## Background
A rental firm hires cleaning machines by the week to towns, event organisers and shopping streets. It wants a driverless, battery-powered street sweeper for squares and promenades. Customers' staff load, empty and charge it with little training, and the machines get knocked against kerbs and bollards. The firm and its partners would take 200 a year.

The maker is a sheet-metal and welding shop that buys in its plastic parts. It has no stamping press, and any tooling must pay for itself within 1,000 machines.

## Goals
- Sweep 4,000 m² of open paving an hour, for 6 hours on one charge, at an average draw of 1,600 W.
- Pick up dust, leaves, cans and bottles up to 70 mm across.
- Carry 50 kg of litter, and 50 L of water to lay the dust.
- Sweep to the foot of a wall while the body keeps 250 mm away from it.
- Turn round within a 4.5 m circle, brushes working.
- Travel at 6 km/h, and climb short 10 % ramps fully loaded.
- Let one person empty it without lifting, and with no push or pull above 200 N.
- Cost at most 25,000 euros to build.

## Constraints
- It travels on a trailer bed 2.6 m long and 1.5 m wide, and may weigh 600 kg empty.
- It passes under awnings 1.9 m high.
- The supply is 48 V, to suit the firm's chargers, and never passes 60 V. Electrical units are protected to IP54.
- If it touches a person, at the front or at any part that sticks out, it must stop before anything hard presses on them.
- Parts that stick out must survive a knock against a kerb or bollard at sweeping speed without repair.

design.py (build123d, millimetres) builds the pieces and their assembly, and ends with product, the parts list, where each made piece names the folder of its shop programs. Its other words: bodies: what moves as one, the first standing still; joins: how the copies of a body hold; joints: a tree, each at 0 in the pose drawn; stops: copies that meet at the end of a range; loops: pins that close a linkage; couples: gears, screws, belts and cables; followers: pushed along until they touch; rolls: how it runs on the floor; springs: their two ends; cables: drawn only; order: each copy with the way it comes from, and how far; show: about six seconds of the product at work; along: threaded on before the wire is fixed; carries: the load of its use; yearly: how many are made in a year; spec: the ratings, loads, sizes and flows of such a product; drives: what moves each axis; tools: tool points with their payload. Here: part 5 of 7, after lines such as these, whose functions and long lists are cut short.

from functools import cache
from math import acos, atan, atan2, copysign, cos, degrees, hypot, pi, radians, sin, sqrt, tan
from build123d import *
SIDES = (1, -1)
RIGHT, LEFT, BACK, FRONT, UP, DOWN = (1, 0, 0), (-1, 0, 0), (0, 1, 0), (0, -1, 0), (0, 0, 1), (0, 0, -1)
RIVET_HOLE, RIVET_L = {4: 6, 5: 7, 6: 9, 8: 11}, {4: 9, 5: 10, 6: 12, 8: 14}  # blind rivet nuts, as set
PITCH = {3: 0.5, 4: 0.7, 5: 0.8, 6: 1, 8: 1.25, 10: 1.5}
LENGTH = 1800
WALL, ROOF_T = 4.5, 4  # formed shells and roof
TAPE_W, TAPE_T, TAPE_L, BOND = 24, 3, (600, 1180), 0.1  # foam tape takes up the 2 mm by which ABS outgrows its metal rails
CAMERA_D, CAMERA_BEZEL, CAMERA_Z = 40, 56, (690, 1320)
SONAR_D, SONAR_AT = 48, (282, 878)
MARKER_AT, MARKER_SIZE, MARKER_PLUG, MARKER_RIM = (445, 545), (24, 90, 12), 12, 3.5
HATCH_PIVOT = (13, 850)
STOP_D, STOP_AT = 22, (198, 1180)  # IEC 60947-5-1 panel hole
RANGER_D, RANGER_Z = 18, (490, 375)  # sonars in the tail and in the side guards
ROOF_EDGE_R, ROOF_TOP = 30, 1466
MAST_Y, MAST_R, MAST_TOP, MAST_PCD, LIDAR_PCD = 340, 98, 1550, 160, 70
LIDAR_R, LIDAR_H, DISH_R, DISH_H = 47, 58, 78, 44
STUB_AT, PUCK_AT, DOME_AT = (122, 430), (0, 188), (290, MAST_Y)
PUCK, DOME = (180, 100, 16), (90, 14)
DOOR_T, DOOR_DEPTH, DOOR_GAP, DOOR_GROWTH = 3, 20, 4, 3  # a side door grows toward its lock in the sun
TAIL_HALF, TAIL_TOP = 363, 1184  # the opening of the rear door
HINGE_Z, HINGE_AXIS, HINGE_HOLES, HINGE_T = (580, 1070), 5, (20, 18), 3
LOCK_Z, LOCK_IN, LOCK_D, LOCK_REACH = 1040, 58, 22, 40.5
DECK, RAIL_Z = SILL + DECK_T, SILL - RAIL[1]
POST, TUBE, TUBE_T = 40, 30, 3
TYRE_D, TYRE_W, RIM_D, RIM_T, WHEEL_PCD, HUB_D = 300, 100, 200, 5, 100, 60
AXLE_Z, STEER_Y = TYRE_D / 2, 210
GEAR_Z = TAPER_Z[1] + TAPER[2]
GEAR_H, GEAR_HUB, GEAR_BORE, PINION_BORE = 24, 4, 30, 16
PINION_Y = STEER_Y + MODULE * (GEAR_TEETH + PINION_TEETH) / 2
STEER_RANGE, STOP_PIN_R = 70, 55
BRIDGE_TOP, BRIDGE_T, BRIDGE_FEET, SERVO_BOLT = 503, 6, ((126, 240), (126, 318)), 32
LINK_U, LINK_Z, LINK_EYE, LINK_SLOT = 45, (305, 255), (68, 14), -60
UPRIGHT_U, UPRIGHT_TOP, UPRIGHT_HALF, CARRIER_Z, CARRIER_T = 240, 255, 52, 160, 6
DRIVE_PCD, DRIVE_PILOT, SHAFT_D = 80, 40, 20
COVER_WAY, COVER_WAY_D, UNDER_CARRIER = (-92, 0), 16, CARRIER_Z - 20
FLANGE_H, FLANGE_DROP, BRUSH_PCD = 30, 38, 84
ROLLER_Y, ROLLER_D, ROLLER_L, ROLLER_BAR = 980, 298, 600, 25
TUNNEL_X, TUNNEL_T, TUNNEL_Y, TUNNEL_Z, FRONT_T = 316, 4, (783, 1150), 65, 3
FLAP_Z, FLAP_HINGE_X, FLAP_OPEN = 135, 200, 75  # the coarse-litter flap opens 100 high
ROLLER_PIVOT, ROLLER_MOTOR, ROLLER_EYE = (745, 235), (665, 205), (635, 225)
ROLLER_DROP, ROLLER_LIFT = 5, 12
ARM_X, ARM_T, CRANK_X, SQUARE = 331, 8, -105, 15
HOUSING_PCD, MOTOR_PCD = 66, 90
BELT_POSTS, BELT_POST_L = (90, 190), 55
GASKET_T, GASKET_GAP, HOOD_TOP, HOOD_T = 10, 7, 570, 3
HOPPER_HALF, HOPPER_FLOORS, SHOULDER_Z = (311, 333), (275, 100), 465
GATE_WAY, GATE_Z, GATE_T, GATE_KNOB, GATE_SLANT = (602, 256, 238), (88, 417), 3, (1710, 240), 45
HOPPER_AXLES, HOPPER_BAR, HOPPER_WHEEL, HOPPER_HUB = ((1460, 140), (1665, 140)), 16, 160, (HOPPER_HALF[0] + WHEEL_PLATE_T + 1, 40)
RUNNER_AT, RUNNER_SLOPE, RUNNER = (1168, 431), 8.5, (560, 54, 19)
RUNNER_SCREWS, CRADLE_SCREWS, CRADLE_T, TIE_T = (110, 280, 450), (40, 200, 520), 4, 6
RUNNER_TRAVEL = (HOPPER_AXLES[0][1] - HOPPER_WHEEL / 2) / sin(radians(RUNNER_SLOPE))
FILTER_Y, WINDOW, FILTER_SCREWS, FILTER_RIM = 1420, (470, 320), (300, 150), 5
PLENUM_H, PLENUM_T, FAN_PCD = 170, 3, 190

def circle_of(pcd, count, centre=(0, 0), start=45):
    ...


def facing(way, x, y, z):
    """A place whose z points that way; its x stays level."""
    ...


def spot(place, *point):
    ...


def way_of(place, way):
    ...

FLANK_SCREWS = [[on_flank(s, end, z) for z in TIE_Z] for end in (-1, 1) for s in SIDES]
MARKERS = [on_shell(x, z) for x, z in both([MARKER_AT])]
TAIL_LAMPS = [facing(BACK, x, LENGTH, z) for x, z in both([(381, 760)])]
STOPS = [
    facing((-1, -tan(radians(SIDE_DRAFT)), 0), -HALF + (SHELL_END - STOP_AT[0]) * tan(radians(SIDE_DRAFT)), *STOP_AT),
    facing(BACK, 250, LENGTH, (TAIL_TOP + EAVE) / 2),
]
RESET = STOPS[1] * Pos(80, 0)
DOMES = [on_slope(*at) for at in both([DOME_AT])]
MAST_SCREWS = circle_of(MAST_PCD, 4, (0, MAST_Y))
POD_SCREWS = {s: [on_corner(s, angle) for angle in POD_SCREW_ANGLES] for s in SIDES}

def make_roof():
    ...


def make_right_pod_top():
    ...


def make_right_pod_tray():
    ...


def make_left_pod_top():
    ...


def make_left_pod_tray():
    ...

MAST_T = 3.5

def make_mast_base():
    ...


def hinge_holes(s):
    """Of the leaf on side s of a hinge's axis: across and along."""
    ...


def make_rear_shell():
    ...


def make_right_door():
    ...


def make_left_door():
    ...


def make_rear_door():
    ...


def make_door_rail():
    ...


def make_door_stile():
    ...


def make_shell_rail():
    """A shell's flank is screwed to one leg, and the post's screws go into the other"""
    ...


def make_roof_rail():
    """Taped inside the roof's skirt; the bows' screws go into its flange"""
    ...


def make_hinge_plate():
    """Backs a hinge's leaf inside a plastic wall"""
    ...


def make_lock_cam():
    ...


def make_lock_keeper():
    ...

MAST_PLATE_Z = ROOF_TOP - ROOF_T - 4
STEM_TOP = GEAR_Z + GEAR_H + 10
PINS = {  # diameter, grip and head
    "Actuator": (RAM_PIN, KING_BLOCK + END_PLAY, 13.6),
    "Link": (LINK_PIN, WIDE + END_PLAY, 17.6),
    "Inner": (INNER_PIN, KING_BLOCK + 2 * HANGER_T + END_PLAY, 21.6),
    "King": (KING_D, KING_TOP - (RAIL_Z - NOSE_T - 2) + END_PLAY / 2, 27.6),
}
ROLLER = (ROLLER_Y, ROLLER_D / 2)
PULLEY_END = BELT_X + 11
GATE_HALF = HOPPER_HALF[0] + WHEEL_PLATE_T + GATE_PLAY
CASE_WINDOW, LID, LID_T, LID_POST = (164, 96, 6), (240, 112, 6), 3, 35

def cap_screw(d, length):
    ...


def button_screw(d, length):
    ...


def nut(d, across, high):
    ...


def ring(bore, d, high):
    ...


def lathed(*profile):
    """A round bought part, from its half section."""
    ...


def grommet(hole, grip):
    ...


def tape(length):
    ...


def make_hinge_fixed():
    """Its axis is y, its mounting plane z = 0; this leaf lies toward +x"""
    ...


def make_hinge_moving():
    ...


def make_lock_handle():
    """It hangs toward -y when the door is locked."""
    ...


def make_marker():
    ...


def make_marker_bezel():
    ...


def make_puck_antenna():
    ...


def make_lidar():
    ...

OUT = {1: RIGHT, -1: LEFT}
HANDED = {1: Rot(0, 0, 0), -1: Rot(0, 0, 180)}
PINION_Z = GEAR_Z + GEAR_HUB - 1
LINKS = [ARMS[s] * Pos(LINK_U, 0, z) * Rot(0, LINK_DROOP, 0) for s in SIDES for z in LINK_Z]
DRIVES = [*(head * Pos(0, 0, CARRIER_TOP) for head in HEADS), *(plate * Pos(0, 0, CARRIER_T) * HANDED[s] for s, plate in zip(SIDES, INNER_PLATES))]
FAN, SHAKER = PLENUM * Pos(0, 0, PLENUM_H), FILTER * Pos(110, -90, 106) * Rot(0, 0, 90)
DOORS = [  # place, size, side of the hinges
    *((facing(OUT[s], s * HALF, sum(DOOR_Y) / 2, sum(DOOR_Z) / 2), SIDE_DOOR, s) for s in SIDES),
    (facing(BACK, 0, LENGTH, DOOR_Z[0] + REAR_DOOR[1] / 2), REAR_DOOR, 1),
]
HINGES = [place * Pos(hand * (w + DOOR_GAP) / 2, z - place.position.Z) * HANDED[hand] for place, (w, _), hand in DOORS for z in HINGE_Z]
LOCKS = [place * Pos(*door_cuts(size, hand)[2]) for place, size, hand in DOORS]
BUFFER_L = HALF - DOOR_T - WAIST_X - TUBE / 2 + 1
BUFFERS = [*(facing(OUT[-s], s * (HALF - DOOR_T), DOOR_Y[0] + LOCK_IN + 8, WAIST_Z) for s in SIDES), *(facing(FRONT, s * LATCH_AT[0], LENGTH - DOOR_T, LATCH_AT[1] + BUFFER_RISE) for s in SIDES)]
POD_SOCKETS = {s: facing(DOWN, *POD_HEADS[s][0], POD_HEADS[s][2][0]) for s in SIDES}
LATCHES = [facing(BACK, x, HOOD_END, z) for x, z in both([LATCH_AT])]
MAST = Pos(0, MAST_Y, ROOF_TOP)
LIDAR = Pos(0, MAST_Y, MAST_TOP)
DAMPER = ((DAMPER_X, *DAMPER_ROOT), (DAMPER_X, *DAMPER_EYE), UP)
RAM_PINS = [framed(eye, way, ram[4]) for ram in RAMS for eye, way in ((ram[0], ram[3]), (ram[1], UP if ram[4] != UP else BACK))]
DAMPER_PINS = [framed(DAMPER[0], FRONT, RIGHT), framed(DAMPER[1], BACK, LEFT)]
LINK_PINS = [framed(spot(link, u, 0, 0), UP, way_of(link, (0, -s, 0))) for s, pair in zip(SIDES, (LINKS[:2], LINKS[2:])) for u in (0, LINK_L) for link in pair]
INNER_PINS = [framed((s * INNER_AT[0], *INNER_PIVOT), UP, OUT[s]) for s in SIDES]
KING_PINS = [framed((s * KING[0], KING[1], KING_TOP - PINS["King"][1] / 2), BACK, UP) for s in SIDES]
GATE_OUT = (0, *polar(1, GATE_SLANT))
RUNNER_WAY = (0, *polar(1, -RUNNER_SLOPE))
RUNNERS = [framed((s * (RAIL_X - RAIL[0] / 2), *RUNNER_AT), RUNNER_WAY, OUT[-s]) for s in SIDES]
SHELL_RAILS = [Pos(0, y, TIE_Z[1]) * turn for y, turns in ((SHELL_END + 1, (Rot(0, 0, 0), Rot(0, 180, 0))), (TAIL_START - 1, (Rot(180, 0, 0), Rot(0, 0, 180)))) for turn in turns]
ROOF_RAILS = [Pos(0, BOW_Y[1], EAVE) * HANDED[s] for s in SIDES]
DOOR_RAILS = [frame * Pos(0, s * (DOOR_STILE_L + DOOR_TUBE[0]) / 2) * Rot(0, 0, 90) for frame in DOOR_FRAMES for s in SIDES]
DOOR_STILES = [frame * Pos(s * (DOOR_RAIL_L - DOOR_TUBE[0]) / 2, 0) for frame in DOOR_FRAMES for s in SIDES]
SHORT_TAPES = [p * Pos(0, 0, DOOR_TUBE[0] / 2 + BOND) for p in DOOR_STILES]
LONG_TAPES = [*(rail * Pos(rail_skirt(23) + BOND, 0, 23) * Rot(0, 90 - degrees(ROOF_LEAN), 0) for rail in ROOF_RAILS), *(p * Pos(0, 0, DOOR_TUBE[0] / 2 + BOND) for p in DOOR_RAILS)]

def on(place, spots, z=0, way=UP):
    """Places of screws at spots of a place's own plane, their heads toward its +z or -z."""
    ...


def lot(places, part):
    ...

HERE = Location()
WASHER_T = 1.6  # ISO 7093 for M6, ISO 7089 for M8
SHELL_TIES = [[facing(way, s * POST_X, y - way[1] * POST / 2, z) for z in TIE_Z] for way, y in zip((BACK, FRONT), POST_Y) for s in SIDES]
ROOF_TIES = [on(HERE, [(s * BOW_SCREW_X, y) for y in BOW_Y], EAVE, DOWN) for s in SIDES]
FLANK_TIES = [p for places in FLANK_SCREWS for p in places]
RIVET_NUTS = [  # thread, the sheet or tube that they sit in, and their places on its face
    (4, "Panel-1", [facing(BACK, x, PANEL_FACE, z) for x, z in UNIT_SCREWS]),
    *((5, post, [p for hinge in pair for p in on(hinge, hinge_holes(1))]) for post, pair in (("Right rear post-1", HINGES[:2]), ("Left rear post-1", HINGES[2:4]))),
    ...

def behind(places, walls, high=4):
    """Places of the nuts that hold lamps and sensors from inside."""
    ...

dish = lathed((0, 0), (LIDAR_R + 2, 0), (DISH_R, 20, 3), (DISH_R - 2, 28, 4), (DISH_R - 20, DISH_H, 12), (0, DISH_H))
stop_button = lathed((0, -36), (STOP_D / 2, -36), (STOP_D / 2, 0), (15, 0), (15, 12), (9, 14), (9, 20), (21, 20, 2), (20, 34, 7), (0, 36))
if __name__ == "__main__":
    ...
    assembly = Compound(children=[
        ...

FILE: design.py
        *lot(behind(MARKERS + TAIL_LAMPS, [WALL + 0.3] * 2 + [WALL] * 2), nut(MARKER_PLUG, 17, 4)),  # Lamp nut
        *lot(MARKERS, make_marker()),  # Marker lamp
        *lot(MARKERS, make_marker_bezel()),  # Marker bezel
        *lot(TAIL_LAMPS, make_marker()),  # Tail lamp
        *lot(STOPS, stop_button),  # Stop button
        RESET * lathed((0, -36), (STOP_D / 2, -36), (STOP_D / 2, 0), (15, 0), (14, 8), (11, 8), (11, 10, 1), (0, 10)),  # Reset button-1
        *lot(behind([*STOPS, *LOCKS, RESET], [WALL] * 2 + [DOOR_T] * 3 + [WALL]), nut(STOP_D, 27, 4)),  # Panel nut
        *lot(SHELL_RAILS, make_shell_rail()),  # Shell rail
        *lot(SHORT_TAPES, tape(TAPE_L[0])),  # Short tape
        *lot(LONG_TAPES, tape(TAPE_L[1])),  # Long tape
        *lot([p * Pos(0, 0, TUBE_T) for places in SHELL_TIES for p in places], cap_screw(6, 16)),  # Shell screw
        *lot([p * Pos(0, 0, WASHER_T) for p in FLANK_TIES], button_screw(6, 20)),  # Flank screw
        HERE * make_rear_shell(),  # Rear shell-1
        Pos(TAIL_HALF + 19, LENGTH - WALL - 17.6, LOCK_Z) * make_lock_keeper(),  # Lock keeper-1
        HERE * make_roof(),  # Roof-1
        *lot(ROOF_RAILS, make_roof_rail()),  # Roof rail
        *lot([p * Pos(0, 0, TUBE_T) for places in ROOF_TIES for p in places], cap_screw(6, 16)),  # Roof screw
        HERE * make_right_pod_top(),  # Right pod top-1
        HERE * make_right_pod_tray(),  # Right pod tray-1
        HERE * make_left_pod_top(),  # Left pod top-1
        HERE * make_left_pod_tray(),  # Left pod tray-1
        *lot([p * facing(DOWN, 0, 0, -ROOF_T - 0.1) for s in SIDES for p in POD_SCREWS[s]], lathed((0, -19), (0.4, -19), (2.1, -15.6), (2.1, 0), (4, 0), (4, 2), (2.6, 3.5), (0, 3.5))),  # Pod screw
        POD_SOCKETS[1] * lathed((0, -20), (20.1, -20), (20.1, 0), (30, 0), (26, 14, 8), (0, 18)),  # Kerb sensor-1
        POD_SOCKETS[-1] * lathed((0, -18), (20.1, -18), (20.1, 0), (37, 0), (39, 22, 30), (33, 56, 12), (0, 58)),  # Beacon-1
        MAST * Pos(0, -45) * grommet(24, ROOF_TOP - MAST_PLATE_Z),  # Mast grommet-1
        MAST * make_mast_base(),  # Mast base-1
        *lot(on(HERE, MAST_SCREWS, MAST_PLATE_Z, DOWN), button_screw(5, 16)),  # Mast screw
        *lot(on(HERE, MAST_SCREWS, ROOF_TOP, DOWN), lathed((2.5, 0), (3, 0), (3, -8), (2.5, -8))),  # Mast insert
        LIDAR * make_lidar(),  # Lidar-1
        *lot(on(LIDAR, circle_of(LIDAR_PCD, 4), -MAST_T, DOWN), cap_screw(4, 10)),  # Lidar screw
        LIDAR * Pos(0, 0, 15) * ring(0, 2 * LIDAR_R, LIDAR_H - 15),  # Lidar window-1
        LIDAR * Pos(0, 0, LIDAR_H) * dish,  # Satellite antenna-1
        Pos(*STUB_AT, ROOF_TOP) * lathed((0, -14), (6, -14), (6, 0), (11, 0), (6, 12), (8, 76), (27, 82), (27, 89, 3), (0, 90)),  # Stub antenna-1
        Pos(*PUCK_AT, ROOF_TOP) * make_puck_antenna(),  # Puck antenna-1
        *lot(DOMES, lathed((0, -14), (6, -14), (6, 0), (DOME[0] / 2, 0), (DOME[0] / 4, DOME[1], 50), (0, DOME[1]))),  # Dome antenna
        *lot(on(HERE, (STUB_AT, PUCK_AT), ROOF_TOP - ROOF_T, DOWN) + behind(DOMES, [ROOF_T] * 2), nut(12, 17, 4)),  # Antenna nut
        DOORS[0][0] * make_right_door(),  # Right door-1
        DOORS[1][0] * make_left_door(),  # Left door-1
        DOORS[2][0] * make_rear_door(),  # Rear door-1
        *lot(DOOR_RAILS, make_door_rail()),  # Door rail
        *lot(DOOR_STILES, make_door_stile()),  # Door stile
        *lot(HINGES, make_hinge_fixed()),  # Hinge
        *lot(HINGES, make_hinge_moving()),  # Hinge leaf
        *lot([p for s in SIDES for hinge in HINGES for p in on(hinge, hinge_holes(s), HINGE_T)], button_screw(5, 16)),  # Hinge screw
        *lot([hinge * HANDED[s] * Pos(0, 0, -t) for s, hinges, t in ((-1, HINGES, DOOR_T), (1, HINGES[4:], WALL)) for hinge in hinges], make_hinge_plate()),  # Hinge plate
        *lot(LOCKS, lathed((6.05, 6), (14, 6), (17, 0), (LOCK_D / 2, 0), (LOCK_D / 2, 0.3 - LOCK_REACH), (6.05, 0.3 - LOCK_REACH))),  # Lock
        *lot(LOCKS, make_lock_handle()),  # Lock handle
        *lot([p * Pos(0, 0, -LOCK_REACH - 4) * HANDED[-hand] for p, (_, _, hand) in zip(LOCKS, DOORS)], make_lock_cam()),  # Lock cam
        *lot([p * facing(DOWN, 0, 0, -LOCK_REACH - 4) for p in LOCKS], ring(5.3, 15, 1.2)),  # Cam washer
        *lot([p * facing(DOWN, 0, 0, -LOCK_REACH - 5.2) for p in LOCKS], button_screw(5, 12)),  # Cam screw
        *lot(BUFFERS, lathed((0, 0), (18, 0), (12, BUFFER_L, 4), (0, BUFFER_L))),  # Buffer
    ])


# ---------------------------------------------------------------- product

STEEL, STRONG_STEEL, ALU, SHAFT_STEEL = "mild steel S235", "structural steel S355", "aluminium 6061-T6", "steel C45"
BODY_GREY, FRAME_GREY, ARM_GREY = "#7d818a paint", "#2f3236 paint", "#55595c paint"
COVER_GREY, BLACK, ZINC = "#74787d plastic", "black plastic", "zinc steel"


def made(material, finish, *names):
    return {name: {"folder": name.lower().replace(" ", "_"), "material": material, "finish": finish} for name in names}


def standard(name, *pieces):
    return {piece: {"bought": name} for piece in pieces}


def bought(name, finish, grams, material=None, threads=()):
    return {"bought": name, "finish": finish, "grams": grams, **({"material": material} if material else {}), **({"threads": list(threads)} if threads else {})}


def tapped(d, spots, z0, z1, pitch=None, male=False):
    return [{"male": male, "d": d, "pitch": pitch or PITCH[d], "from": [a, b, z0], "to": [a, b, z1]} for a, b in spots]


def each(name, count, first=1):
    return [f"{name}-{k}" for k in range(first, first + count)]


def share(name, count, k):
    """The k-th lot of so many copies."""
    return each(name, count, count * (k - 1) + 1)


def one(k, *names):
    return [f"{name}-{k}" for name in names]


def joined(how, copy, *others):
    return [[copy, other, how] for other in others]


def put(copies, way=UP, travel=60):
    return {"put": [copies] if isinstance(copies, str) else copies, "from": list(way), "travel": travel}


def put_by(copies, *path):
    return {"put": [copies] if isinstance(copies, str) else copies, "path": [list(p) for p in path]}


def group(name, first, *steps):
    return {"group": name, "steps": [{"put": [first] if isinstance(first, str) else first}, *steps]}


def hinge(name, parent, body, at, axis, turn=None, **more):
    return {"name": name, "type": "hinge", "on": parent, "moves": body, "at": list(at), "axis": list(axis), **({"range": list(turn)} if turn else {}), **more}


AXIS = [(0, 0)]
RIVET_NAMES = {4: "Panel rivet nut", 5: "Small rivet nut", 6: "Rivet nut", 8: "Battery rivet nut"}
TRANSAXLE = "transaxle: motor 48 V 1200 W, gearing 22:1, differential, encoder and spring-applied brake with hand release"
SERVO_UNIT = "brushless servo gearmotor 48 V 200 W, planetary 50:1, with CAN drive"
RAM_UNIT = "linear actuator 24 V 1000 N, stroke 50, self-locking to 2500 N, with limit switches and potentiometer"
OUTER_UNIT = "brushless motor 48 V 200 W with 30:1 planetary gearing and Hall sensors, IP65"
INNER_UNIT = "brushless motor 48 V 100 W with 30:1 worm gearing and Hall sensors, IP65"
ROLLER_UNIT = "brushless motor 48 V 800 W 2800 rpm, with Hall sensors"
BLOWER_UNIT = "centrifugal blower with brushless motor 48 V 250 W and its own CAN drive"
WHEEL_UNIT, LAMP_UNIT, CAMERA_UNIT = "solid rubber wheel 300 x 100", "LED headlamp 24 V 12 W with light ring", "wide-angle camera 12 V 2 W, IP67"
LIDAR_UNIT = "16-line lidar 12 V 10 W with RTK satellite antenna"  # two units, one screwed on the other
HINGE_UNIT, LOCK_UNIT = "butt hinge 60 x 56, stainless", "quarter-turn lock with keyed L handle"
RUNNER_UNIT = "telescopic roller slide 560 x 54 x 19, travel 410, 150 kg a pair, with end stops, lock-in and lock-out, stainless"
DAMPER_UNIT = "hydraulic damper 22 x 580, stroke 450, 100 N at 0.1 m/s on extension, free return"
MARKER_UNIT = "LED marker lamp 24 V 1 W, amber, with M12 stud and self-adhesive pad"

PIECES = {
    **made(STEEL, FRAME_GREY, "Rail", "Cross member", "Outrigger", "Nose plate", "Axle leg", "Axle foot", "Drive wall", "Idle wall", "Tunnel front", "Bulkhead", "Hanger", "Anchor", "Clevis", "Waist rail",
           "Bearer", "Roof bow", "Mast post", "Mast plate", "Side guard", "Roller door", "Hood", "Latch post", "Steering bridge", "Gear guard", "Mast foot", "Hanger brace", "Flap", "Flap ear", "Flap hanger", "Cradle cheek", "Cradle tie",
           "Bumper stay", "Hanger web", "Damper post"),
    **made(STEEL, BODY_GREY, "Front post", "Right rear post", "Left rear post", "Top rail"),
    **made(STEEL, ARM_GREY, "King block", "Swing lever", "Lever hub", "Yoke", "Spring post", "Link", "Upper link", "Head cheek", "Head plate", "Inner boss"),
    **made(STEEL, "black paint", "Guard bow"),
    **made(STEEL, ZINC, "Crank", "Pivot plate", "Side strip", "End strip", "Tank strap", "Shell rail", "Roof rail", "Hinge plate", "Lock cam", "Lock keeper", "Hopper latch", "Panel", "Axle spacer", "Bearing spacer", "Spring seat", "Spring cap", "Wheel plate"),
    **made(STRONG_STEEL, FRAME_GREY, "Deck", "Bumper"),
    **made(STRONG_STEEL, ARM_GREY, "Stem", "Fork crown", "Fork leg", "Swing cheek", "Carrier", "Inner plate", "Inner cheek", "Upper web", "Lower web"),
    **made(STRONG_STEEL, ZINC, "Cross shaft", "Drive arm", "Idle arm", "Hopper axle"),
    **made("wear steel 450 HB", ZINC, "Slider"),
    **made(SHAFT_STEEL, ZINC, "Front axle", "Roller shaft", "Actuator pin", "Link pin", "Inner pin", "King pin"),
    **made(SHAFT_STEEL, "blackened steel", "Steering gear", "Pinion"),
    **made("phosphor bronze", "bronze", "Link bush", "Inner bush"),
    **made(ALU, "aluminium", "Steering head", "Front hub", "Brush flange", "Bearing housing", "Magnet holder"),
    **made("aluminium 6063-T6", "aluminium", "Door rail", "Door stile"),
    **made("spring steel", ZINC, "Arm spring"),
    **made("aluminium 5052-H32", "#1f3347 paint", "Number plate"),
    **made("aluminium 5052-H32", "aluminium", "Tailgate"),
    **made("ABS", BODY_GREY, "Front shell", "Rear shell", "Roof", "Right door", "Left door", "Rear door"),
    **made("ABS", BLACK, "Plenum", "Belt cover"),
    **made("PC", "clear", "Board cover"),
    **made("acrylic", "clear", "Board lid"),
    **made("ASA", BODY_GREY, "Hatch", "Cap", "Right pod top", "Right pod tray", "Left pod top", "Left pod tray", "Mast base"),
    **made("ASA", COVER_GREY, "Drive cover"),
    **made("ASA", BLACK, "Charge well"),
    **made("acrylic", "#0b0d10 plastic", "Visor"),
    **made("HDPE", "#3b4046 plastic", "Hopper"),
    **made("HDPE", "#e4e6df plastic", "Tank"),
    **made("rubber", "black rubber", "Side skirt", "End skirt"),
    **made("foam", "black foam", "Mouth gasket", "Hood gasket", "Gate gasket", "Cover gasket", "Cable seal"),
    **made("FR4", "green", "Controller board"),
    # Screws in steel and aluminium go in with threadlocker.
    **standard("ISO4762 M3x6", "Board screw"),
    **standard("ISO4762 M4x8", "Encoder screw", "Board cover screw"),
    **standard("ISO4762 M4x10", "Lidar screw"),
    **standard("ISO4762 M4x12", "Unit screw"),
    **standard("ISO4762 M4x20", "Switch screw"),
    **standard("ISO4762 M5x8", "Shaker screw"),
    **standard("ISO4762 M5x12", "Foot screw"),
    **standard("ISO4762 M6x12", "Housing screw"),
    **standard("ISO4762 M6x16", "Servo screw", "Drive screw", "Hood screw", "Panel screw", "Strap screw", "Roof screw", "Shell screw", "Mast foot screw"),
    **standard("ISO4762 M8x16", "Head screw", "Bridge screw"),
    **standard("ISO4762 M8x20", "Battery screw"),
    **standard("ISO4762 M8x25", "Yoke screw"),
    **standard("ISO4017 M8x50", "Draw screw"),
    **standard("ISO7380 M5x8", "Cover screw", "Gear guard screw", "Flap screw"),
    **standard("ISO7380 M5x12", "Cam screw"),
    **standard("ISO7380 M5x16", "Hinge screw", "Mast screw", "Skirt screw"),
    **standard("ISO7380 M6x12", "Belt cover screw", "Blower screw", "Cradle screw", "Wheel plate screw"),
    **standard("ISO7380 M6x16", "Guard screw", "Roller door screw", "Runner screw"),
    **standard("ISO7380 M6x20", "Flank screw"),
    **standard("ISO4017 M8x16", "Tilt bolt"),
    **standard("ISO4017 M8x35", "Latch strike"),
    **standard("TAPPING 4.2x19", "Pod screw"),
    **standard("ISO4017 M8x20", "Brush bolt", "Motor bolt", "Pivot bolt", "Handle bolt"),
    **standard("ISO4017 M10x20", "Wheel bolt"),
    **standard("ISO4017 M10x25", "Axle bolt", "Fork bolt"),
    **standard("ISO4026 M8x8", "Collar screw", "Hub screw"),
    **standard("ISO7089 M8", "Brush washer", "Tilt washer"),
    **standard("INSERT M5x8", "Mast insert"),
    **standard("ISO4032 M8", "Pivot nut", "Hopper nut"),
    **standard("DIN315 M6", "Filter nut"),
    **standard("STANDOFF M3x10", "Standoff"),
    **standard("STANDOFF M4x5", "Cover standoff"),
    **standard("DIN6799 8", "Actuator clip"),
    **standard("DIN6799 10", "Link clip", "Hopper clip"),
    **standard("DIN6799 12", "King clip", "Inner clip"),
    **standard("ISO2338 8x50", "Drive pin"),
    **standard("ISO2338 10x20", "Bridge dowel"),
    **standard("MAGNET 6x3", "Encoder magnet"),
    **{name: bought(f"blind rivet nut M{d}, knurled, small head", ZINC, {4: 1, 5: 1.4, 6: 3, 8: 4.5}[d], "steel", tapped(d, AXIS, 1.25 * d - RIVET_L[d], -RIVET_L[d])) for d, name in RIVET_NAMES.items()},
    **{f"{name} grommet": bought(f"cable grommet {d}", "black rubber", d // 6, "rubber EPDM") for name, d in (("Deck", 44), ("Brace", 44), ("Panel", 44), ("Nose", 30), ("Loom", 24), ("Mast", 24), ("Cover", COVER_WAY_D), ("Plenum", 12))},
    "End bolt": bought("hexagon bolt ISO 4017 M8 x 16, self-locking by a patch", ZINC, 11, "steel", tapped(8, AXIS, 0, -16, male=True)),
    "Motor end screw": bought("cap screw ISO 4762 M6 x 16, self-locking by a patch", ZINC, 6, "steel", tapped(6, AXIS, 0, -16, male=True)),
    "Filter stud": bought("self-clinching stud M6 x 20", ZINC, 4.5, "steel", tapped(6, AXIS, HOOD_T + 0.5, 20, male=True)),
    "Stop pin": bought("hardened dowel pin ISO 8734 10 x 35", "steel", 21, "hardened steel"),
    "Hatch pin": bought("knurled pin 4 x 40", "stainless steel", 4, "stainless steel"),
    "Hatch magnet": bought("magnetic catch 3 N", BLACK, 12),
    "Hatch strike": bought("steel strike plate 30 x 10", ZINC, 2, "steel"),
    "Latch knob": bought("star knob 40 with stud M8 x 16", BLACK, 25, None, tapped(8, AXIS, 0, -16, male=True)),
    "Hopper wheel": bought("wheel 160 x 30 with plain bore 12", BLACK, 400, "PP"),
    "Hopper handle": bought("bow handle 300 with two feet, for M8", BLACK, 220, "PA6-GF30"),
    "Runner": bought(RUNNER_UNIT, "stainless steel", 1150, "stainless steel"),
    "Runner bar": bought(RUNNER_UNIT, "stainless steel", 1250, "stainless steel", tapped(6, [(x, 0) for x in CRADLE_SCREWS], RUNNER[2], 8)),
    "Damper": bought(DAMPER_UNIT, "black paint", 550, "steel"),
    "Damper rod": bought(DAMPER_UNIT, "chrome", 250, "steel"),
    "Track roller": bought("sealed yoke track roller NATR 8 PP, 8 x 24 x 15", "steel", 41, "hardened steel"),
    "Short tape": bought("acrylic foam bonding tape 24 x 3, 600 long", "grey plastic", 31, "acrylic foam"),
    "Long tape": bought("acrylic foam bonding tape 24 x 3, 1180 long", "grey plastic", 61, "acrylic foam"),
    "Tank grommet": bought("tank grommet 26 for a spigot of 21", "black rubber", 4, "rubber EPDM"),
    "Bearing inner": bought("sealed ball bearing 6204-2RS C3", "steel", 35, "steel"),
    "Bearing outer": bought("sealed ball bearing 6204-2RS C3", "steel", 75, "steel"),
    "Bearing cup": bought("tapered roller bearing 32007", "steel", 80, "steel"),
    "Bearing cone": bought("tapered roller bearing 32007", "steel", 145, "steel"),
    "Stem seal": bought("lip seal 40 x 62 x 7", "black rubber", 18, "rubber NBR"),
    "Stem nut": bought("self-locking lock nut KMK 6, M30 x 1.5", ZINC, 50, "steel", tapped(30, AXIS, 0, 9, 1.5)),
    "Gear key": bought("key DIN 6885 A 8 x 7 x 22", "steel", 9, "steel"),
    "Motor key": bought("key DIN 6885 A 5 x 5 x 18", "steel", 3, "steel"),
    "Key": bought("key DIN 6885 A 6 x 6 x 20", "steel", 5, "steel"),
    "Motor washer": bought("washer DIN 440 for M6", ZINC, 5, "steel"),
    "End washer": bought("washer DIN 440 for M8", ZINC, 13, "steel"),
    **{f"{name} washer": bought("washer ISO 7093 for M6", ZINC, 3, "steel") for name in ("Wide", "Flank", "Wheel plate")},
    "Hopper washer": bought("washer ISO 7093 for M8", ZINC, 6, "steel"),
    "Cam washer": bought("washer ISO 7093 for M5", ZINC, 1.5, "steel"),
    "Lid post": bought("hexagon spacer M4 x 35, male and female", ZINC, 10, "steel", tapped(4, AXIS, 0, -8, male=True) + tapped(4, AXIS, LID_POST, LID_POST - 8)),
    **{f"{name} nut": bought(f"panel nut M{d} x {pitch}", BLACK, grams, "PA6", tapped(d, AXIS, 0, high, pitch)) for name, d, pitch, high, grams in (
        ("Lamp", MARKER_PLUG, 1, 4, 1), ("Side sonar", RANGER_D, 1, 4, 1), ("Camera", CAMERA_D, 1.5, 5, 4), ("Sonar", SONAR_D, 1.5, 5, 5), ("Socket", 50, 1.5, 6, 8))},
    "Cover post": bought("hexagon spacer M6 x 55, male and female", ZINC, 35, "steel", tapped(6, AXIS, 0, -ARM_T, male=True) + tapped(6, AXIS, BELT_POST_L, BELT_POST_L - 12)),
    "Panel nut": bought("panel nut M22 x 1.5", ZINC, 8, "steel", tapped(22, AXIS, 0, 4, 1.5)),
    "Antenna nut": bought("panel nut M12 x 1", ZINC, 4, "steel", tapped(12, AXIS, 0, 4, 1)),
    "King bush": bought("sintered bronze flanged bush 16 x 20 x 20", "bronze", 20, "sintered bronze"),
    **{f"{name} bush": bought("sintered bronze flanged bush 16 x 20 x 10", "bronze", 9, "sintered bronze") for name in ("Nose", "Yoke")},
    "Pivot bush": bought("sintered bronze flanged bush 20 x 24 x 10", "bronze", 11, "sintered bronze"),
    "Collar": bought("shaft collar DIN 705 A 25", ZINC, 90, "steel", [{"male": False, "d": 8, "pitch": PITCH[8], "from": [20, 0, 8], "to": [ROLLER_BAR / 2, 0, 8]}]),
    "Tyre": bought(WHEEL_UNIT, "#a3988a rubber", 4400, "rubber NR"),
    "Rim": bought(WHEEL_UNIT, "#b5b2a8 paint", 2900, "steel"),
    "Transaxle": bought(TRANSAXLE, "#3c4045 paint", 27000, "cast iron"),
    "Half shaft": bought(TRANSAXLE, "steel", 2000, "steel", tapped(10, circle_of(WHEEL_PCD, 4), -RIM_T / 2, -RIM_T / 2 - 14)),
    "Steering servo": bought(SERVO_UNIT, "black paint", 2900, "aluminium"),
    "Servo shaft": bought(SERVO_UNIT, "steel", 170, "steel", tapped(6, AXIS, BRIDGE_TOP - PINION_Z - 0.5, BRIDGE_TOP - PINION_Z - 16)),
    "Steering encoder": bought("absolute magnetic encoder 12 V, CAN", BLACK, 80),
    "Wheel sensor": bought("wheel speed sensor 12 V, ring type, for a pole ring", BLACK, 90),
    "Pole ring": bought("magnetic pole ring 60 x 72 x 10, 64 poles on its face", BLACK, 45),
    "Arm switch": bought("inductive safety switch 24 V, flush, range 4 mm, IP67", "yellow plastic", 20),
    "Contact strip": bought("safety edge 25 x 60, 580 long, overtravel 35, with two contacts, self-adhesive", "black rubber", 520, "rubber EPDM"),
    "Ring edge": bought("miniature safety edge 12 x 8, 470 long, with two contacts, self-adhesive", "black rubber", 45, "rubber EPDM"),
    "Sounder": bought("voice and warning sounder 12 V 5 W, IP67, M12 stud", BLACK, 120, None, tapped(12, AXIS, 0, -14, 1.75, True)),
    "Actuator": bought(RAM_UNIT, "#34373a paint", 800, "aluminium"),
    "Actuator rod": bought(RAM_UNIT, "stainless steel", 150, "stainless steel"),
    "Outer gearmotor": bought(OUTER_UNIT, "black paint", 3300, "aluminium", tapped(6, circle_of(DRIVE_PCD, 4), 0, 14)),
    "Inner gearmotor": bought(INNER_UNIT, "#8d9094 paint", 2700, "aluminium", tapped(6, circle_of(DRIVE_PCD, 4), 0, 14)),
    "Outer shaft": bought(OUTER_UNIT, "steel", 250, "steel", tapped(8, AXIS, 0.5 - FLANGE_DROP - CARRIER_T, 20.5 - FLANGE_DROP - CARRIER_T)),
    "Inner shaft": bought(INNER_UNIT, "steel", 250, "steel", tapped(8, AXIS, 0.5 - FLANGE_DROP - CARRIER_T, 20.5 - FLANGE_DROP - CARRIER_T)),
    "Outer brush back": bought("disc brush 550", "#a08c74 plastic", 1000, "PP"),
    "Outer bristles": bought("disc brush 550", "#1b1b1d plastic", 1100, "PP"),
    "Inner brush back": bought("disc brush 430", "#5f625e plastic", 800, "PP"),
    "Inner bristles": bought("disc brush 430", "#1b1b1d plastic", 750, "PP"),
    "Roller brush": bought("roller brush 300 x 600, chevron rows", "#26262a plastic", 4200, "PP"),
    "Roller motor": bought(ROLLER_UNIT, "black paint", 5600, "aluminium", tapped(8, circle_of(MOTOR_PCD, 4), 0, -14)),
    "Roller motor shaft": bought(ROLLER_UNIT, "steel", 160, "steel", tapped(6, AXIS, PULLEY_END - ARM_X - 0.5, PULLEY_END - ARM_X - 16)),
    "Motor pulley": bought("timing pulley HTD 20-5M-15, bore 14 with keyway", "steel", 90, "steel"),
    "Roller pulley": bought("timing pulley HTD 90-5M-15, bore 20 with keyway", "aluminium", 580, "aluminium"),
    "Belt": bought("timing belt HTD 925-5M-15", "black rubber", 60, "rubber CR"),
    "Nozzle": bought("flat fan spray nozzle with swivel tip, M12 bulkhead body", "brass", 45, "brass", tapped(12, AXIS, 0, -CARRIER_T, 1.75, True)),
    "Filter": bought("pleated polyester panel filter, 3 m2, with rubber rim and shaker bar", "#e8e2cf plastic", 3000, None, tapped(5, [(110 + s * 48, -90) for s in SIDES], 106, 100)),
    "Shaker": bought("vibration motor 24 V 20 W", "#8d9094 paint", 450, "aluminium"),
    "Blower": bought(BLOWER_UNIT, "#44484c paint", 4600, "aluminium", tapped(6, circle_of(FAN_PCD, 4), 0, 12)),
    "Impeller": bought(BLOWER_UNIT, "aluminium", 700, "aluminium"),
    "Filler cap": bought("vented snap-in tank cap 80", "#2358a8 plastic", 60, "TPE"),
    "Strainer": bought("barbed tank outlet with shut-off cock and strainer bowl", "clear", 130, "PP"),
    "Pump": bought("diaphragm water pump 24 V 30 W, 4 bar", BLACK, 750),
    "Valve": bought("solenoid water valve 24 V 5 W with two outlets", "brass", 250, "brass"),
    "Battery": bought("LiFePO4 battery pack 48 V 200 Ah with BMS, protection, thermistors and two CAN ports, IP67", "#27476e paint", 85000, "steel"),
    "Computer": bought("fanless navigation computer 24 V 60 W with IMU and satellite receiver, IP65", "#3a3d42 paint", 2600, "aluminium"),
    "Router": bought("mobile router with Ethernet switch 12 V 8 W, IP65", "black paint", 300, "aluminium"),
    "Safety relay": bought("configurable two-channel safety relay 24 V 8 A, 20 inputs and 4 safe outputs, in a sealed case", "yellow plastic", 320),
    "Brush driver": bought("brushless motor driver 48 V 8 A, CAN, potted", "black paint", 220, "aluminium"),
    "Roller driver": bought("brushless motor driver 48 V 40 A, CAN, potted", "black paint", 650, "aluminium"),
    "Converter": bought("potted isolated DC converter from 48 V, 300 W, set to 24 V or 12 V", "aluminium", 480, "aluminium"),
    "Traction controller": bought("traction controller 48 V 120 A with brake output, CAN, IP65", "#8d9094 paint", 1400, "aluminium"),
    "Bus bar": bought("covered two-pole distribution block 150 A with branch fuses", BLACK, 350),
    "Contactor": bought("sealed contactor 48 V 150 A with precharge, coil 24 V", BLACK, 450),
    "Main fuse": bought("fuse 125 A 80 V in its holder", BLACK, 150),
    "Control fuse": bought("sealed two-way fuse block, 2 x 10 A 58 V, with return terminals", BLACK, 60),
    "Isolator": bought("battery isolator switch 200 A", "#b3261e plastic", 280),
    "Charge socket": bought("charging socket 60 V 50 A with interlock", BLACK, 180, None, tapped(50, AXIS, 0, -20, 1.5, True)),
    "Headlamp": bought(LAMP_UNIT, "#16181b plastic", 320),
    "Light ring": bought(LAMP_UNIT, "white plastic", 10),
    "Headlamp lens": bought(LAMP_UNIT, "#777b80 plastic", 15),
    "Camera": bought(CAMERA_UNIT, "#6b6f78 paint", 90, "aluminium", tapped(CAMERA_D, AXIS, 0, -20, 1.5, True)),
    "Camera lens": bought(CAMERA_UNIT, "#0d0f14 plastic", 3),
    "Visor camera": bought("front camera 12 V 3 W, IP67", "#23262b paint", 90, "aluminium", tapped(CAMERA_D, AXIS, 0, -20, 1.5, True)),
    "Visor lens": bought("front camera 12 V 3 W, IP67", "#3a4150 plastic", 3),
    "Sonar": bought("ultrasonic sensor 12 V, flush", BODY_GREY, 60, None, tapped(SONAR_D, AXIS, 0, -20, 1.5, True)),
    "Side sonar": bought("ultrasonic sensor 12 V, M18, flush, for a bus, IP67", BLACK, 25, None, tapped(RANGER_D, AXIS, 0, -20, 1, True)),
    "Marker lamp": bought(MARKER_UNIT, "#e08a1e plastic", 25, None, tapped(MARKER_PLUG, AXIS, 0, -14, 1, True)),
    "Marker bezel": bought(MARKER_UNIT, BLACK, 5),
    "Tail lamp": bought("LED marker lamp 24 V 1 W, red, with M12 stud and self-adhesive pad", "#b3261e plastic", 30, None, tapped(MARKER_PLUG, AXIS, 0, -14, 1, True)),
    "Beacon": bought("LED beacon 24 V 5 W, amber", "#e8820e plastic", 150),
    "Kerb sensor": bought("downward 3D range sensor 12 V 3 W, field 70 degrees", BLACK, 110),
    "Stop button": bought("emergency stop button 22 mm, two break contacts", "#9c1c18 plastic", 60, None, tapped(22, AXIS, 0, -14, 1.5, True)),
    "Reset button": bought("push button 22 mm, one make contact, IP67", "#2358a8 plastic", 35, None, tapped(22, AXIS, 0, -14, 1.5, True)),
    "Lidar": bought(LIDAR_UNIT, BODY_GREY, 420, "aluminium", tapped(4, circle_of(LIDAR_PCD, 4), 0, 9)),
    "Lidar window": bought(LIDAR_UNIT, "#0f6f9c plastic", 400),
    "Satellite antenna": bought(LIDAR_UNIT, "#8b8d88 plastic", 380),
    "Stub antenna": bought("mobile network antenna, M12 stud", "#2a2d30 plastic", 70, None, tapped(12, AXIS, 0, -14, 1, True)),
    "Puck antenna": bought("WLAN puck antenna, M12 stud", BODY_GREY, 120, None, tapped(12, AXIS, 0, -14, 1, True)),
    "Dome antenna": bought("low satellite antenna for the heading, M12 stud", BODY_GREY, 80, None, tapped(12, AXIS, 0, -14, 1, True)),
    "Hinge": bought(HINGE_UNIT, "stainless steel", 65, "stainless steel"),
    "Hinge leaf": bought(HINGE_UNIT, "stainless steel", 45, "stainless steel"),
    "Flap hinge": bought(HINGE_UNIT, "stainless steel", 65, "stainless steel"),
    "Flap hinge leaf": bought(HINGE_UNIT, "stainless steel", 45, "stainless steel"),
    "Lock": bought(LOCK_UNIT, "black paint", 80, "zinc", tapped(22, AXIS, 0, -20, 1.5, True)),
    "Lock handle": bought(LOCK_UNIT, "black paint", 170, "zinc", tapped(5, AXIS, -LOCK_REACH - 3.8, 10 - LOCK_REACH)),
    "Buffer": bought("rubber buffer 36 x 38", "black rubber", 30, "rubber NR"),
}
PIECES["Stem"]["threads"] = tapped(GEAR_BORE, AXIS, STEM_TOP, GEAR_Z + GEAR_H - 2, 1.5, True)


def ram_pin(ram, eye):
    return one(2 * ram - 1 + eye, "Actuator pin", "Actuator clip")


def brush_parts(k):
    kind, n = ("Outer", k) if k < 3 else ("Inner", k - 2)
    return one(n, f"{kind} shaft", f"{kind} brush back", f"{kind} bristles") + one(k, "Key", "Brush flange", "End washer", "End bolt") + share("Brush washer", 3, k) + share("Brush bolt", 3, k)


def pin_steps(name, k, place):
    return [put(f"{name} pin-{k}", way_of(place, UP), PINS[name][1] + 10), put(f"{name} clip-{k}", way_of(place, LEFT), 25)]


def fitted(copies, nut, place):
    """A lamp or sensor from outside, then its nut from inside."""
    return [put(copies, way_of(place, UP)), put(nut, way_of(place, DOWN), 40)]


def rail_steps(k):
    """A shell's rail from inside, then its washers and screws from outside."""
    place = FLANK_SCREWS[k - 1][0]
    return [put(f"@shell rail {k}", way_of(place, DOWN), 30), put(share("Flank washer", 3, k), way_of(place, UP), 10), put(share("Flank screw", 3, k), way_of(place, UP), 25)]


def ram_steps(k, way, travel=60):
    return [put(one(k, "Actuator", "Actuator rod"), way, travel), *pin_steps("Actuator", 2 * k - 1, RAM_PINS[2 * k - 2]), *pin_steps("Actuator", 2 * k, RAM_PINS[2 * k - 1])]


def brush_steps(k):
    """Gearmotor, keyed flange and brush, on the bench."""
    (shaft, back, skirt), up, down = brush_parts(k)[:3], way_of(DRIVES[k - 1], UP), way_of(DRIVES[k - 1], DOWN)
    return [
        put([shaft.replace("shaft", "gearmotor"), shaft], up, 60),
        put(share("Drive screw", 4, k), down, 25),
        put(f"Key-{k}", way_of(DRIVES[k - 1], RIGHT), 8),
        put(f"Brush flange-{k}", down, 40),
        put(f"End washer-{k}", down, 10),
        put(f"End bolt-{k}", down, 25),
        put([back, skirt], down, 40),
        put(share("Brush washer", 3, k), down, 10),
        put(share("Brush bolt", 3, k), down, 30),
    ]

RIVETED = [  # the sheet or tube, its rivet nuts, and the side that they are set from
    (host, each(RIVET_NAMES[d], len(places), 1 + sum(len(row[2]) for row in RIVET_NUTS[:k] if row[0] == d)), way_of(places[0], UP)) for k, (d, host, places) in enumerate(RIVET_NUTS)
]


def rivet_steps(*hosts):
    return [put(nuts, way, 18) for host, nuts, way in RIVETED if host in hosts]


FRAME_BODY = "frame"
WHEEL_BODIES = [f"{side} {wheel}" for wheel in ("hopper wheel", "rear hopper wheel") for side in ("right", "left")]
KNOB_BODIES, KNOB_TURNS = ("right gate knob", "left gate knob"), 11
bodies = {
    FRAME_BODY: [],
    "fork": one(1, "Fork crown", "Stem", "Gear key", "Steering gear", "Stop pin", "Stem nut", "Magnet holder", "Encoder magnet", "Front axle", "Bearing spacer", "Wheel sensor") + [c for n in ("Fork leg", "Bearing cone", "Axle spacer", "Fork bolt", "Bearing inner") for c in each(n, 2)],
    "steering pinion": one(1, "Servo shaft", "Pinion", "Motor key", "Motor washer", "Motor end screw"),
    "front wheel": one(1, "Tyre", "Rim", "Front hub", "Pole ring") + each("Wheel bolt", 4) + each("Bearing outer", 2),
    "roller arms": one(1, "Cross shaft", "Drive arm", "Idle arm", "Roller motor", "Belt", "Belt cover") + each("Cover post", 2) + each("Belt cover screw", 2) + each("Wide washer", 2, 9) + each("Crank", 2) + each("Bearing housing", 2) + each("Housing screw", 6) + each("Motor bolt", 4) + each("Bearing outer", 2, 3)
    + each("End washer", 2, 7) + each("End bolt", 2, 7),
    "roller": one(1, "Roller shaft", "Drive pin", "Roller brush", "Collar", "Collar screw", "Roller pulley") + ["Key-5"] + each("Bearing inner", 2, 3) + each("End washer", 2, 5) + each("End bolt", 2, 5),
    "roller motor": one(1, "Roller motor shaft", "Motor pulley") + one(2, "Motor key", "Motor washer", "Motor end screw"),
    "fan": ["Impeller-1"],
    "flap": one(1, "Flap", "End skirt", "End strip") + each("Flap ear", 2) + each("Flap hinge leaf", 2) + each("Flap screw", 4, 5) + share("Skirt screw", 3, 3) + ram_pin(8, 1)
    + [nut for host, nuts, _ in RIVETED if host == "Flap-1" for nut in nuts],
    "cradle": ["Cradle tie-1", "Clevis-9", *each("Cradle cheek", 2), *each("Runner bar", 2), *each("Cradle screw", 6), *ram_pin(9, 1)],
    "damper": ["Damper-1"],
    "damper rod": ["Damper rod-1"],
    "hopper": one(1, "Hopper", "Hopper handle") + each("Handle bolt", 2) + each("Latch strike", 2) + each("Hopper washer", 6) + each("Hopper nut", 6)
    + each("Wheel plate", 2) + each("Wheel plate screw", 8) + each("Wheel plate washer", 8) + each("Hopper axle", 4) + each("Hopper clip", 4),
    **{knob: [f"Latch knob-{k}"] for k, knob in enumerate(KNOB_BODIES, 3)},
    "tailgate": ["Tailgate-1", "Gate gasket-1"],
    **{wheel: [f"Hopper wheel-{k}"] for k, wheel in enumerate(WHEEL_BODIES, 1)},
    "right latch": ["Hopper latch-1"],
    "left latch": ["Hopper latch-2"],
    "hatch": ["Hatch-1", "Hatch strike-1"],
}
REAR_OPEN = {"rear lock": 90, "rear door": 160}
UNLATCHED = {**REAR_OPEN, "right latch": 90, "left latch": 90}
DRAWN_OUT = {**UNLATCHED, "cradle": RUNNER_TRAVEL}
joints = [
    hinge("steering", FRAME_BODY, "fork", (0, STEER_Y, RAIL_Z), UP, (-STEER_RANGE, STEER_RANGE)),
    hinge("steering pinion", FRAME_BODY, "steering pinion", (0, PINION_Y, BRIDGE_TOP), UP),
    hinge("front wheel", "fork", "front wheel", (0, STEER_Y, AXLE_Z), RIGHT),
    hinge("roller lift", FRAME_BODY, "roller arms", (0, *ROLLER_PIVOT), RIGHT, (-ROLLER_DROP, ROLLER_LIFT), after={"roller float.slide": 0}),
    hinge("roller", "roller arms", "roller", (0, *ROLLER), LEFT),
    hinge("roller motor", "roller arms", "roller motor", (ARM_X, *ROLLER_MOTOR), LEFT),
    hinge("fan", FRAME_BODY, "fan", spot(FAN, 0, 0, 120), UP),
    hinge("flap", FRAME_BODY, "flap", (0, TUNNEL_Y[0] - HINGE_AXIS, FLAP_Z), LEFT, (0, FLAP_OPEN)),
    hinge("hatch", FRAME_BODY, "hatch", (0, *HATCH_PIVOT), LEFT, (0, 90), holds_by=["Hatch magnet-1", "Hatch strike-1"]),
    *(hinge(f"{side} latch", FRAME_BODY, f"{side} latch", spot(LATCHES[k - 1], 0, 0, 0), (0, s, 0), after=REAR_OPEN, holds_by=one(k, "Hopper latch", "Latch knob")) for k, s, side in ((1, 1, "right"), (2, -1, "left"))),
    {"name": "cradle", "type": "slide", "on": FRAME_BODY, "moves": "cradle", "at": spot(RUNNERS[0], RUNNER[0] / 2, 0, 11), "axis": RUNNER_WAY, "range": [0, RUNNER_TRAVEL], "after": UNLATCHED, "holds_by": ["Hopper latch-1", "Latch strike-1"]},
    {"name": "hopper", "type": "slide", "on": "cradle", "moves": "hopper", "at": [0, FILTER_Y, SHOULDER_Z], "axis": BACK, "range": [0, 680], "comes_out": True, "after": DRAWN_OUT, "holds_by": ["Hopper latch-1", "Latch strike-1"]},
    *(hinge(wheel, "hopper", wheel, (SIDES[k % 2] * HOPPER_HUB[0], *HOPPER_AXLES[k // 2]), RIGHT) for k, wheel in enumerate(WHEEL_BODIES)),
    # In use, two star knobs clamp the tailgate in its slots, against its gasket and the litter.
    *(
        {"name": knob, "type": "screw", "pitch": PITCH[8], "on": "hopper", "moves": knob, "at": [s * GATE_HALF, *GATE_KNOB], "axis": OUT[s], "range": [0, 360 * KNOB_TURNS], "comes_out": True, "after": DRAWN_OUT, "holds_by": [*bodies[knob], "Tailgate-1"]}
        for s, knob in zip(SIDES, KNOB_BODIES)
    ),
    # It moves only once both are backed off a turn: then the hand lifts it out, and let go, it drops back into its slots.
    {"name": "tailgate", "type": "slide", "on": "hopper", "moves": "tailgate", "at": [0, *GATE_KNOB], "axis": GATE_OUT, "range": [0, 280], "comes_out": True, "after": {**DRAWN_OUT, **dict.fromkeys(KNOB_BODIES, 360)}, "holds_by": "hand"},
    hinge("damper", FRAME_BODY, "damper", DAMPER[0], RIGHT),
    {"name": "damper rod", "type": "slide", "on": "damper", "moves": "damper rod", "at": DAMPER[1], "axis": RUNNER_WAY},
]
drives = [
    {"joint": "steering", "by": ["Steering servo-1", "Servo shaft-1"], "rated": 100, "peak": 160, "speed": 60},
    {"joint": "roller lift", "by": one(7, "Actuator", "Actuator rod"), "rated": 105, "peak": 130, "speed": 5},
    {"joint": "roller", "by": ["Roller motor-1", "Roller motor shaft-1"], "rated": 12, "peak": 30, "speed": 3600},
    {"joint": "flap", "by": one(8, "Actuator", "Actuator rod"), "rated": 29, "peak": 36, "speed": 17},
    {"joint": "fan", "by": ["Blower-1", "Impeller-1"], "rated": 0.8, "peak": 1.6, "speed": 16800},
]
loops = [{"between": ["damper rod", "cradle"], "at": DAMPER[1], "axis": RIGHT}]
tools = [{"on": "Hopper-1", "at": [0, 1600, 300], "payload_kg": 50}]
RAM_BODIES = [  # name, the body at its rear eye, the body at its rod
    *((f"{side} swing", FRAME_BODY, f"{side} lever") for side in ("right", "left")),
    *((f"{side} lift", f"{side} bracket", f"{side} upper link") for side in ("right", "left")),
    *((f"{side} inner lift", FRAME_BODY, f"{side} inner arm") for side in ("right", "left")),
    ("roller lift", FRAME_BODY, "roller arms"),
    ("flap", FRAME_BODY, "flap"),
]
SLOT_WAYS = {**{k: way_of(upper * Rot(0, -LINK_SLOT, 0), RIGHT) for k, upper in zip((3, 4), LINKS[::2])}, 5: DOWN, 6: DOWN, 7: UP}  # by actuator

# Welds are MIG fillets; glue is a structural acrylic between plastics, and a polyurethane sealant round the headlamps and in the pods, which are changed whole. The headlamps' lenses come bonded.
POSTS = ["Front post-1", "Front post-2", "Right rear post-1", "Left rear post-1"]
joins = [
    *(j for member in each("Cross member", 2) + each("Nose plate", 2) + ["Deck-1", "Bulkhead-1"] for j in joined("weld", member, *each("Rail", 2))),
    *joined("weld", "Cross member-1", *each("Nose plate", 2)),
    *joined("weld", "Deck-1", "Drive wall-1", "Idle wall-1", *POSTS, *each("Hanger", 4), *each("Hanger brace", 2), *each("Hanger web", 2), *each("Flap hanger", 2), *each("Anchor", 2), *each("Clevis", 3, 5), "Damper post-1"),
    *(j for stay in each("Bumper stay", 2) for j in joined("weld", stay, "Bumper-1", *each("Nose plate", 2))),
    *joined("weld", "Damper post-1", "Clevis-8"),
    *(j for k in (1, 2) for j in joined("weld", f"Wheel plate-{k}", *each("Hopper axle", 4)[k - 1 :: 2])),
    *joined("weld", "Cross member-2", *each("Flap hanger", 2)),
    *joined("weld", "Flap-1", *each("Flap ear", 2)),
    *joined("weld", "Cradle tie-1", *each("Cradle cheek", 2), "Clevis-9"),
    *(j for wall in ("Tunnel front-1", "Bulkhead-1") for j in joined("weld", wall, "Drive wall-1", "Idle wall-1")),
    *(j for bearer in each("Bearer", 3) for j in joined("weld", bearer, *each("Waist rail", 2))),
    *(j for bow in each("Roof bow", 3) for j in joined("weld", bow, *each("Top rail", 2))),
    *(j for k in range(1, 5) for j in joined("weld", f"Outrigger-{k}", "Deck-1", f"Rail-{2 - k % 2}")),
    *joined("weld", "Hood-1", *each("Latch post", 2)),
    *(j for host, nuts, _ in RIVETED for j in joined("crimp", host, *nuts)),  # a rivet nut is upset behind its sheet by a mandrel
    *joined("weld", "Mast post-1", "Mast foot-1", "Mast plate-1"),
    *joined("weld", "Fork crown-1", "Stem-1", *each("Fork leg", 2)),
    *joined("weld", "Cross shaft-1", *each("Crank", 2)),
    *joined("press", "Steering head-1", *each("Bearing cup", 2), "Stem seal-1"),
    *joined("press", "Nose plate-2", *each("Bridge dowel", 2)),
    *(j for k in (1, 2) for j in joined("press", f"Nose plate-{k}", *each("Nose bush", 4)[k - 1 :: 2])),
    *joined("glue", "Magnet holder-1", "Stem-1", "Encoder magnet-1"),
    *joined("glue", "Front hub-1", "Pole ring-1"),
    *joined("press", "Steering gear-1", "Stop pin-1"),
    *joined("press", "Front hub-1", *each("Bearing outer", 2)),
    *joined("glue", "Axle spacer-1", "Wheel sensor-1"),
    *joined("press", "Roller shaft-1", "Drive pin-1"),
    *(j for k in (1, 2) for j in joined("glue", *one(k, "Headlamp", "Light ring", "Headlamp lens"))),
    *joined("glue", "Bulkhead-1", "Mouth gasket-1"),
    *joined("glue", "Hood-1", "Hood gasket-1"),
    *joined("snap", "Tank-1", "Filler cap-1"),
    *joined("press", "Tank grommet-1", "Strainer-1", "Tank-1"),
    *joined("press", "Hood-1", *each("Filter stud", 4)),  # clinched, as are the panel's standoffs
    *joined("glue", "Board cover-1", "Cover gasket-1"),
    *joined("glue", "Board lid-1", "Cable seal-1"),
    *([*one(k, "Hopper axle", "Hopper clip"), "snap"] for k in range(1, 5)),
    *joined("glue", "Tailgate-1", "Gate gasket-1"),
    *joined("glue", "Bumper-1", "Contact strip-1"),
    *joined("glue", "Hatch-1", "Hatch strike-1"),
    *joined("press", "Panel-1", *each("Standoff", 6), *each("Cover standoff", 4)),
    *joined("glue", "Front shell-1", *one(1, "Visor", "Number plate", "Cap", "Charge well"), *each("Marker lamp", 2)),
    *(j for k in (1, 2) for j in joined("glue", f"Long tape-{k}", f"Roof rail-{k}", "Roof-1")),
    *joined("glue", "Visor-1", *each("Headlamp", 2)),
    *joined("press", "Charge well-1", *each("Hatch pin", 2)),
    *joined("glue", "Charge well-1", "Hatch magnet-1"),
    *joined("glue", "Rear shell-1", "Lock keeper-1", *each("Tail lamp", 2)),
    *joined("glue", "Right pod tray-1", "Right pod top-1", "Kerb sensor-1"),
    *joined("glue", "Left pod tray-1", "Left pod top-1", "Beacon-1"),
    *joined("press", "Mast base-1", *each("Mast insert", 4)),  # they are set hot
    *([f"{name} clip-{k}", f"{name} pin-{k}", "snap"] for name, pins in (("Actuator", RAM_PINS + DAMPER_PINS), ("Link", LINK_PINS), ("Inner", INNER_PINS), ("King", KING_PINS)) for k in range(1, len(pins) + 1)),
]

arm_steps, springs, stops, followers = [], [], [], []
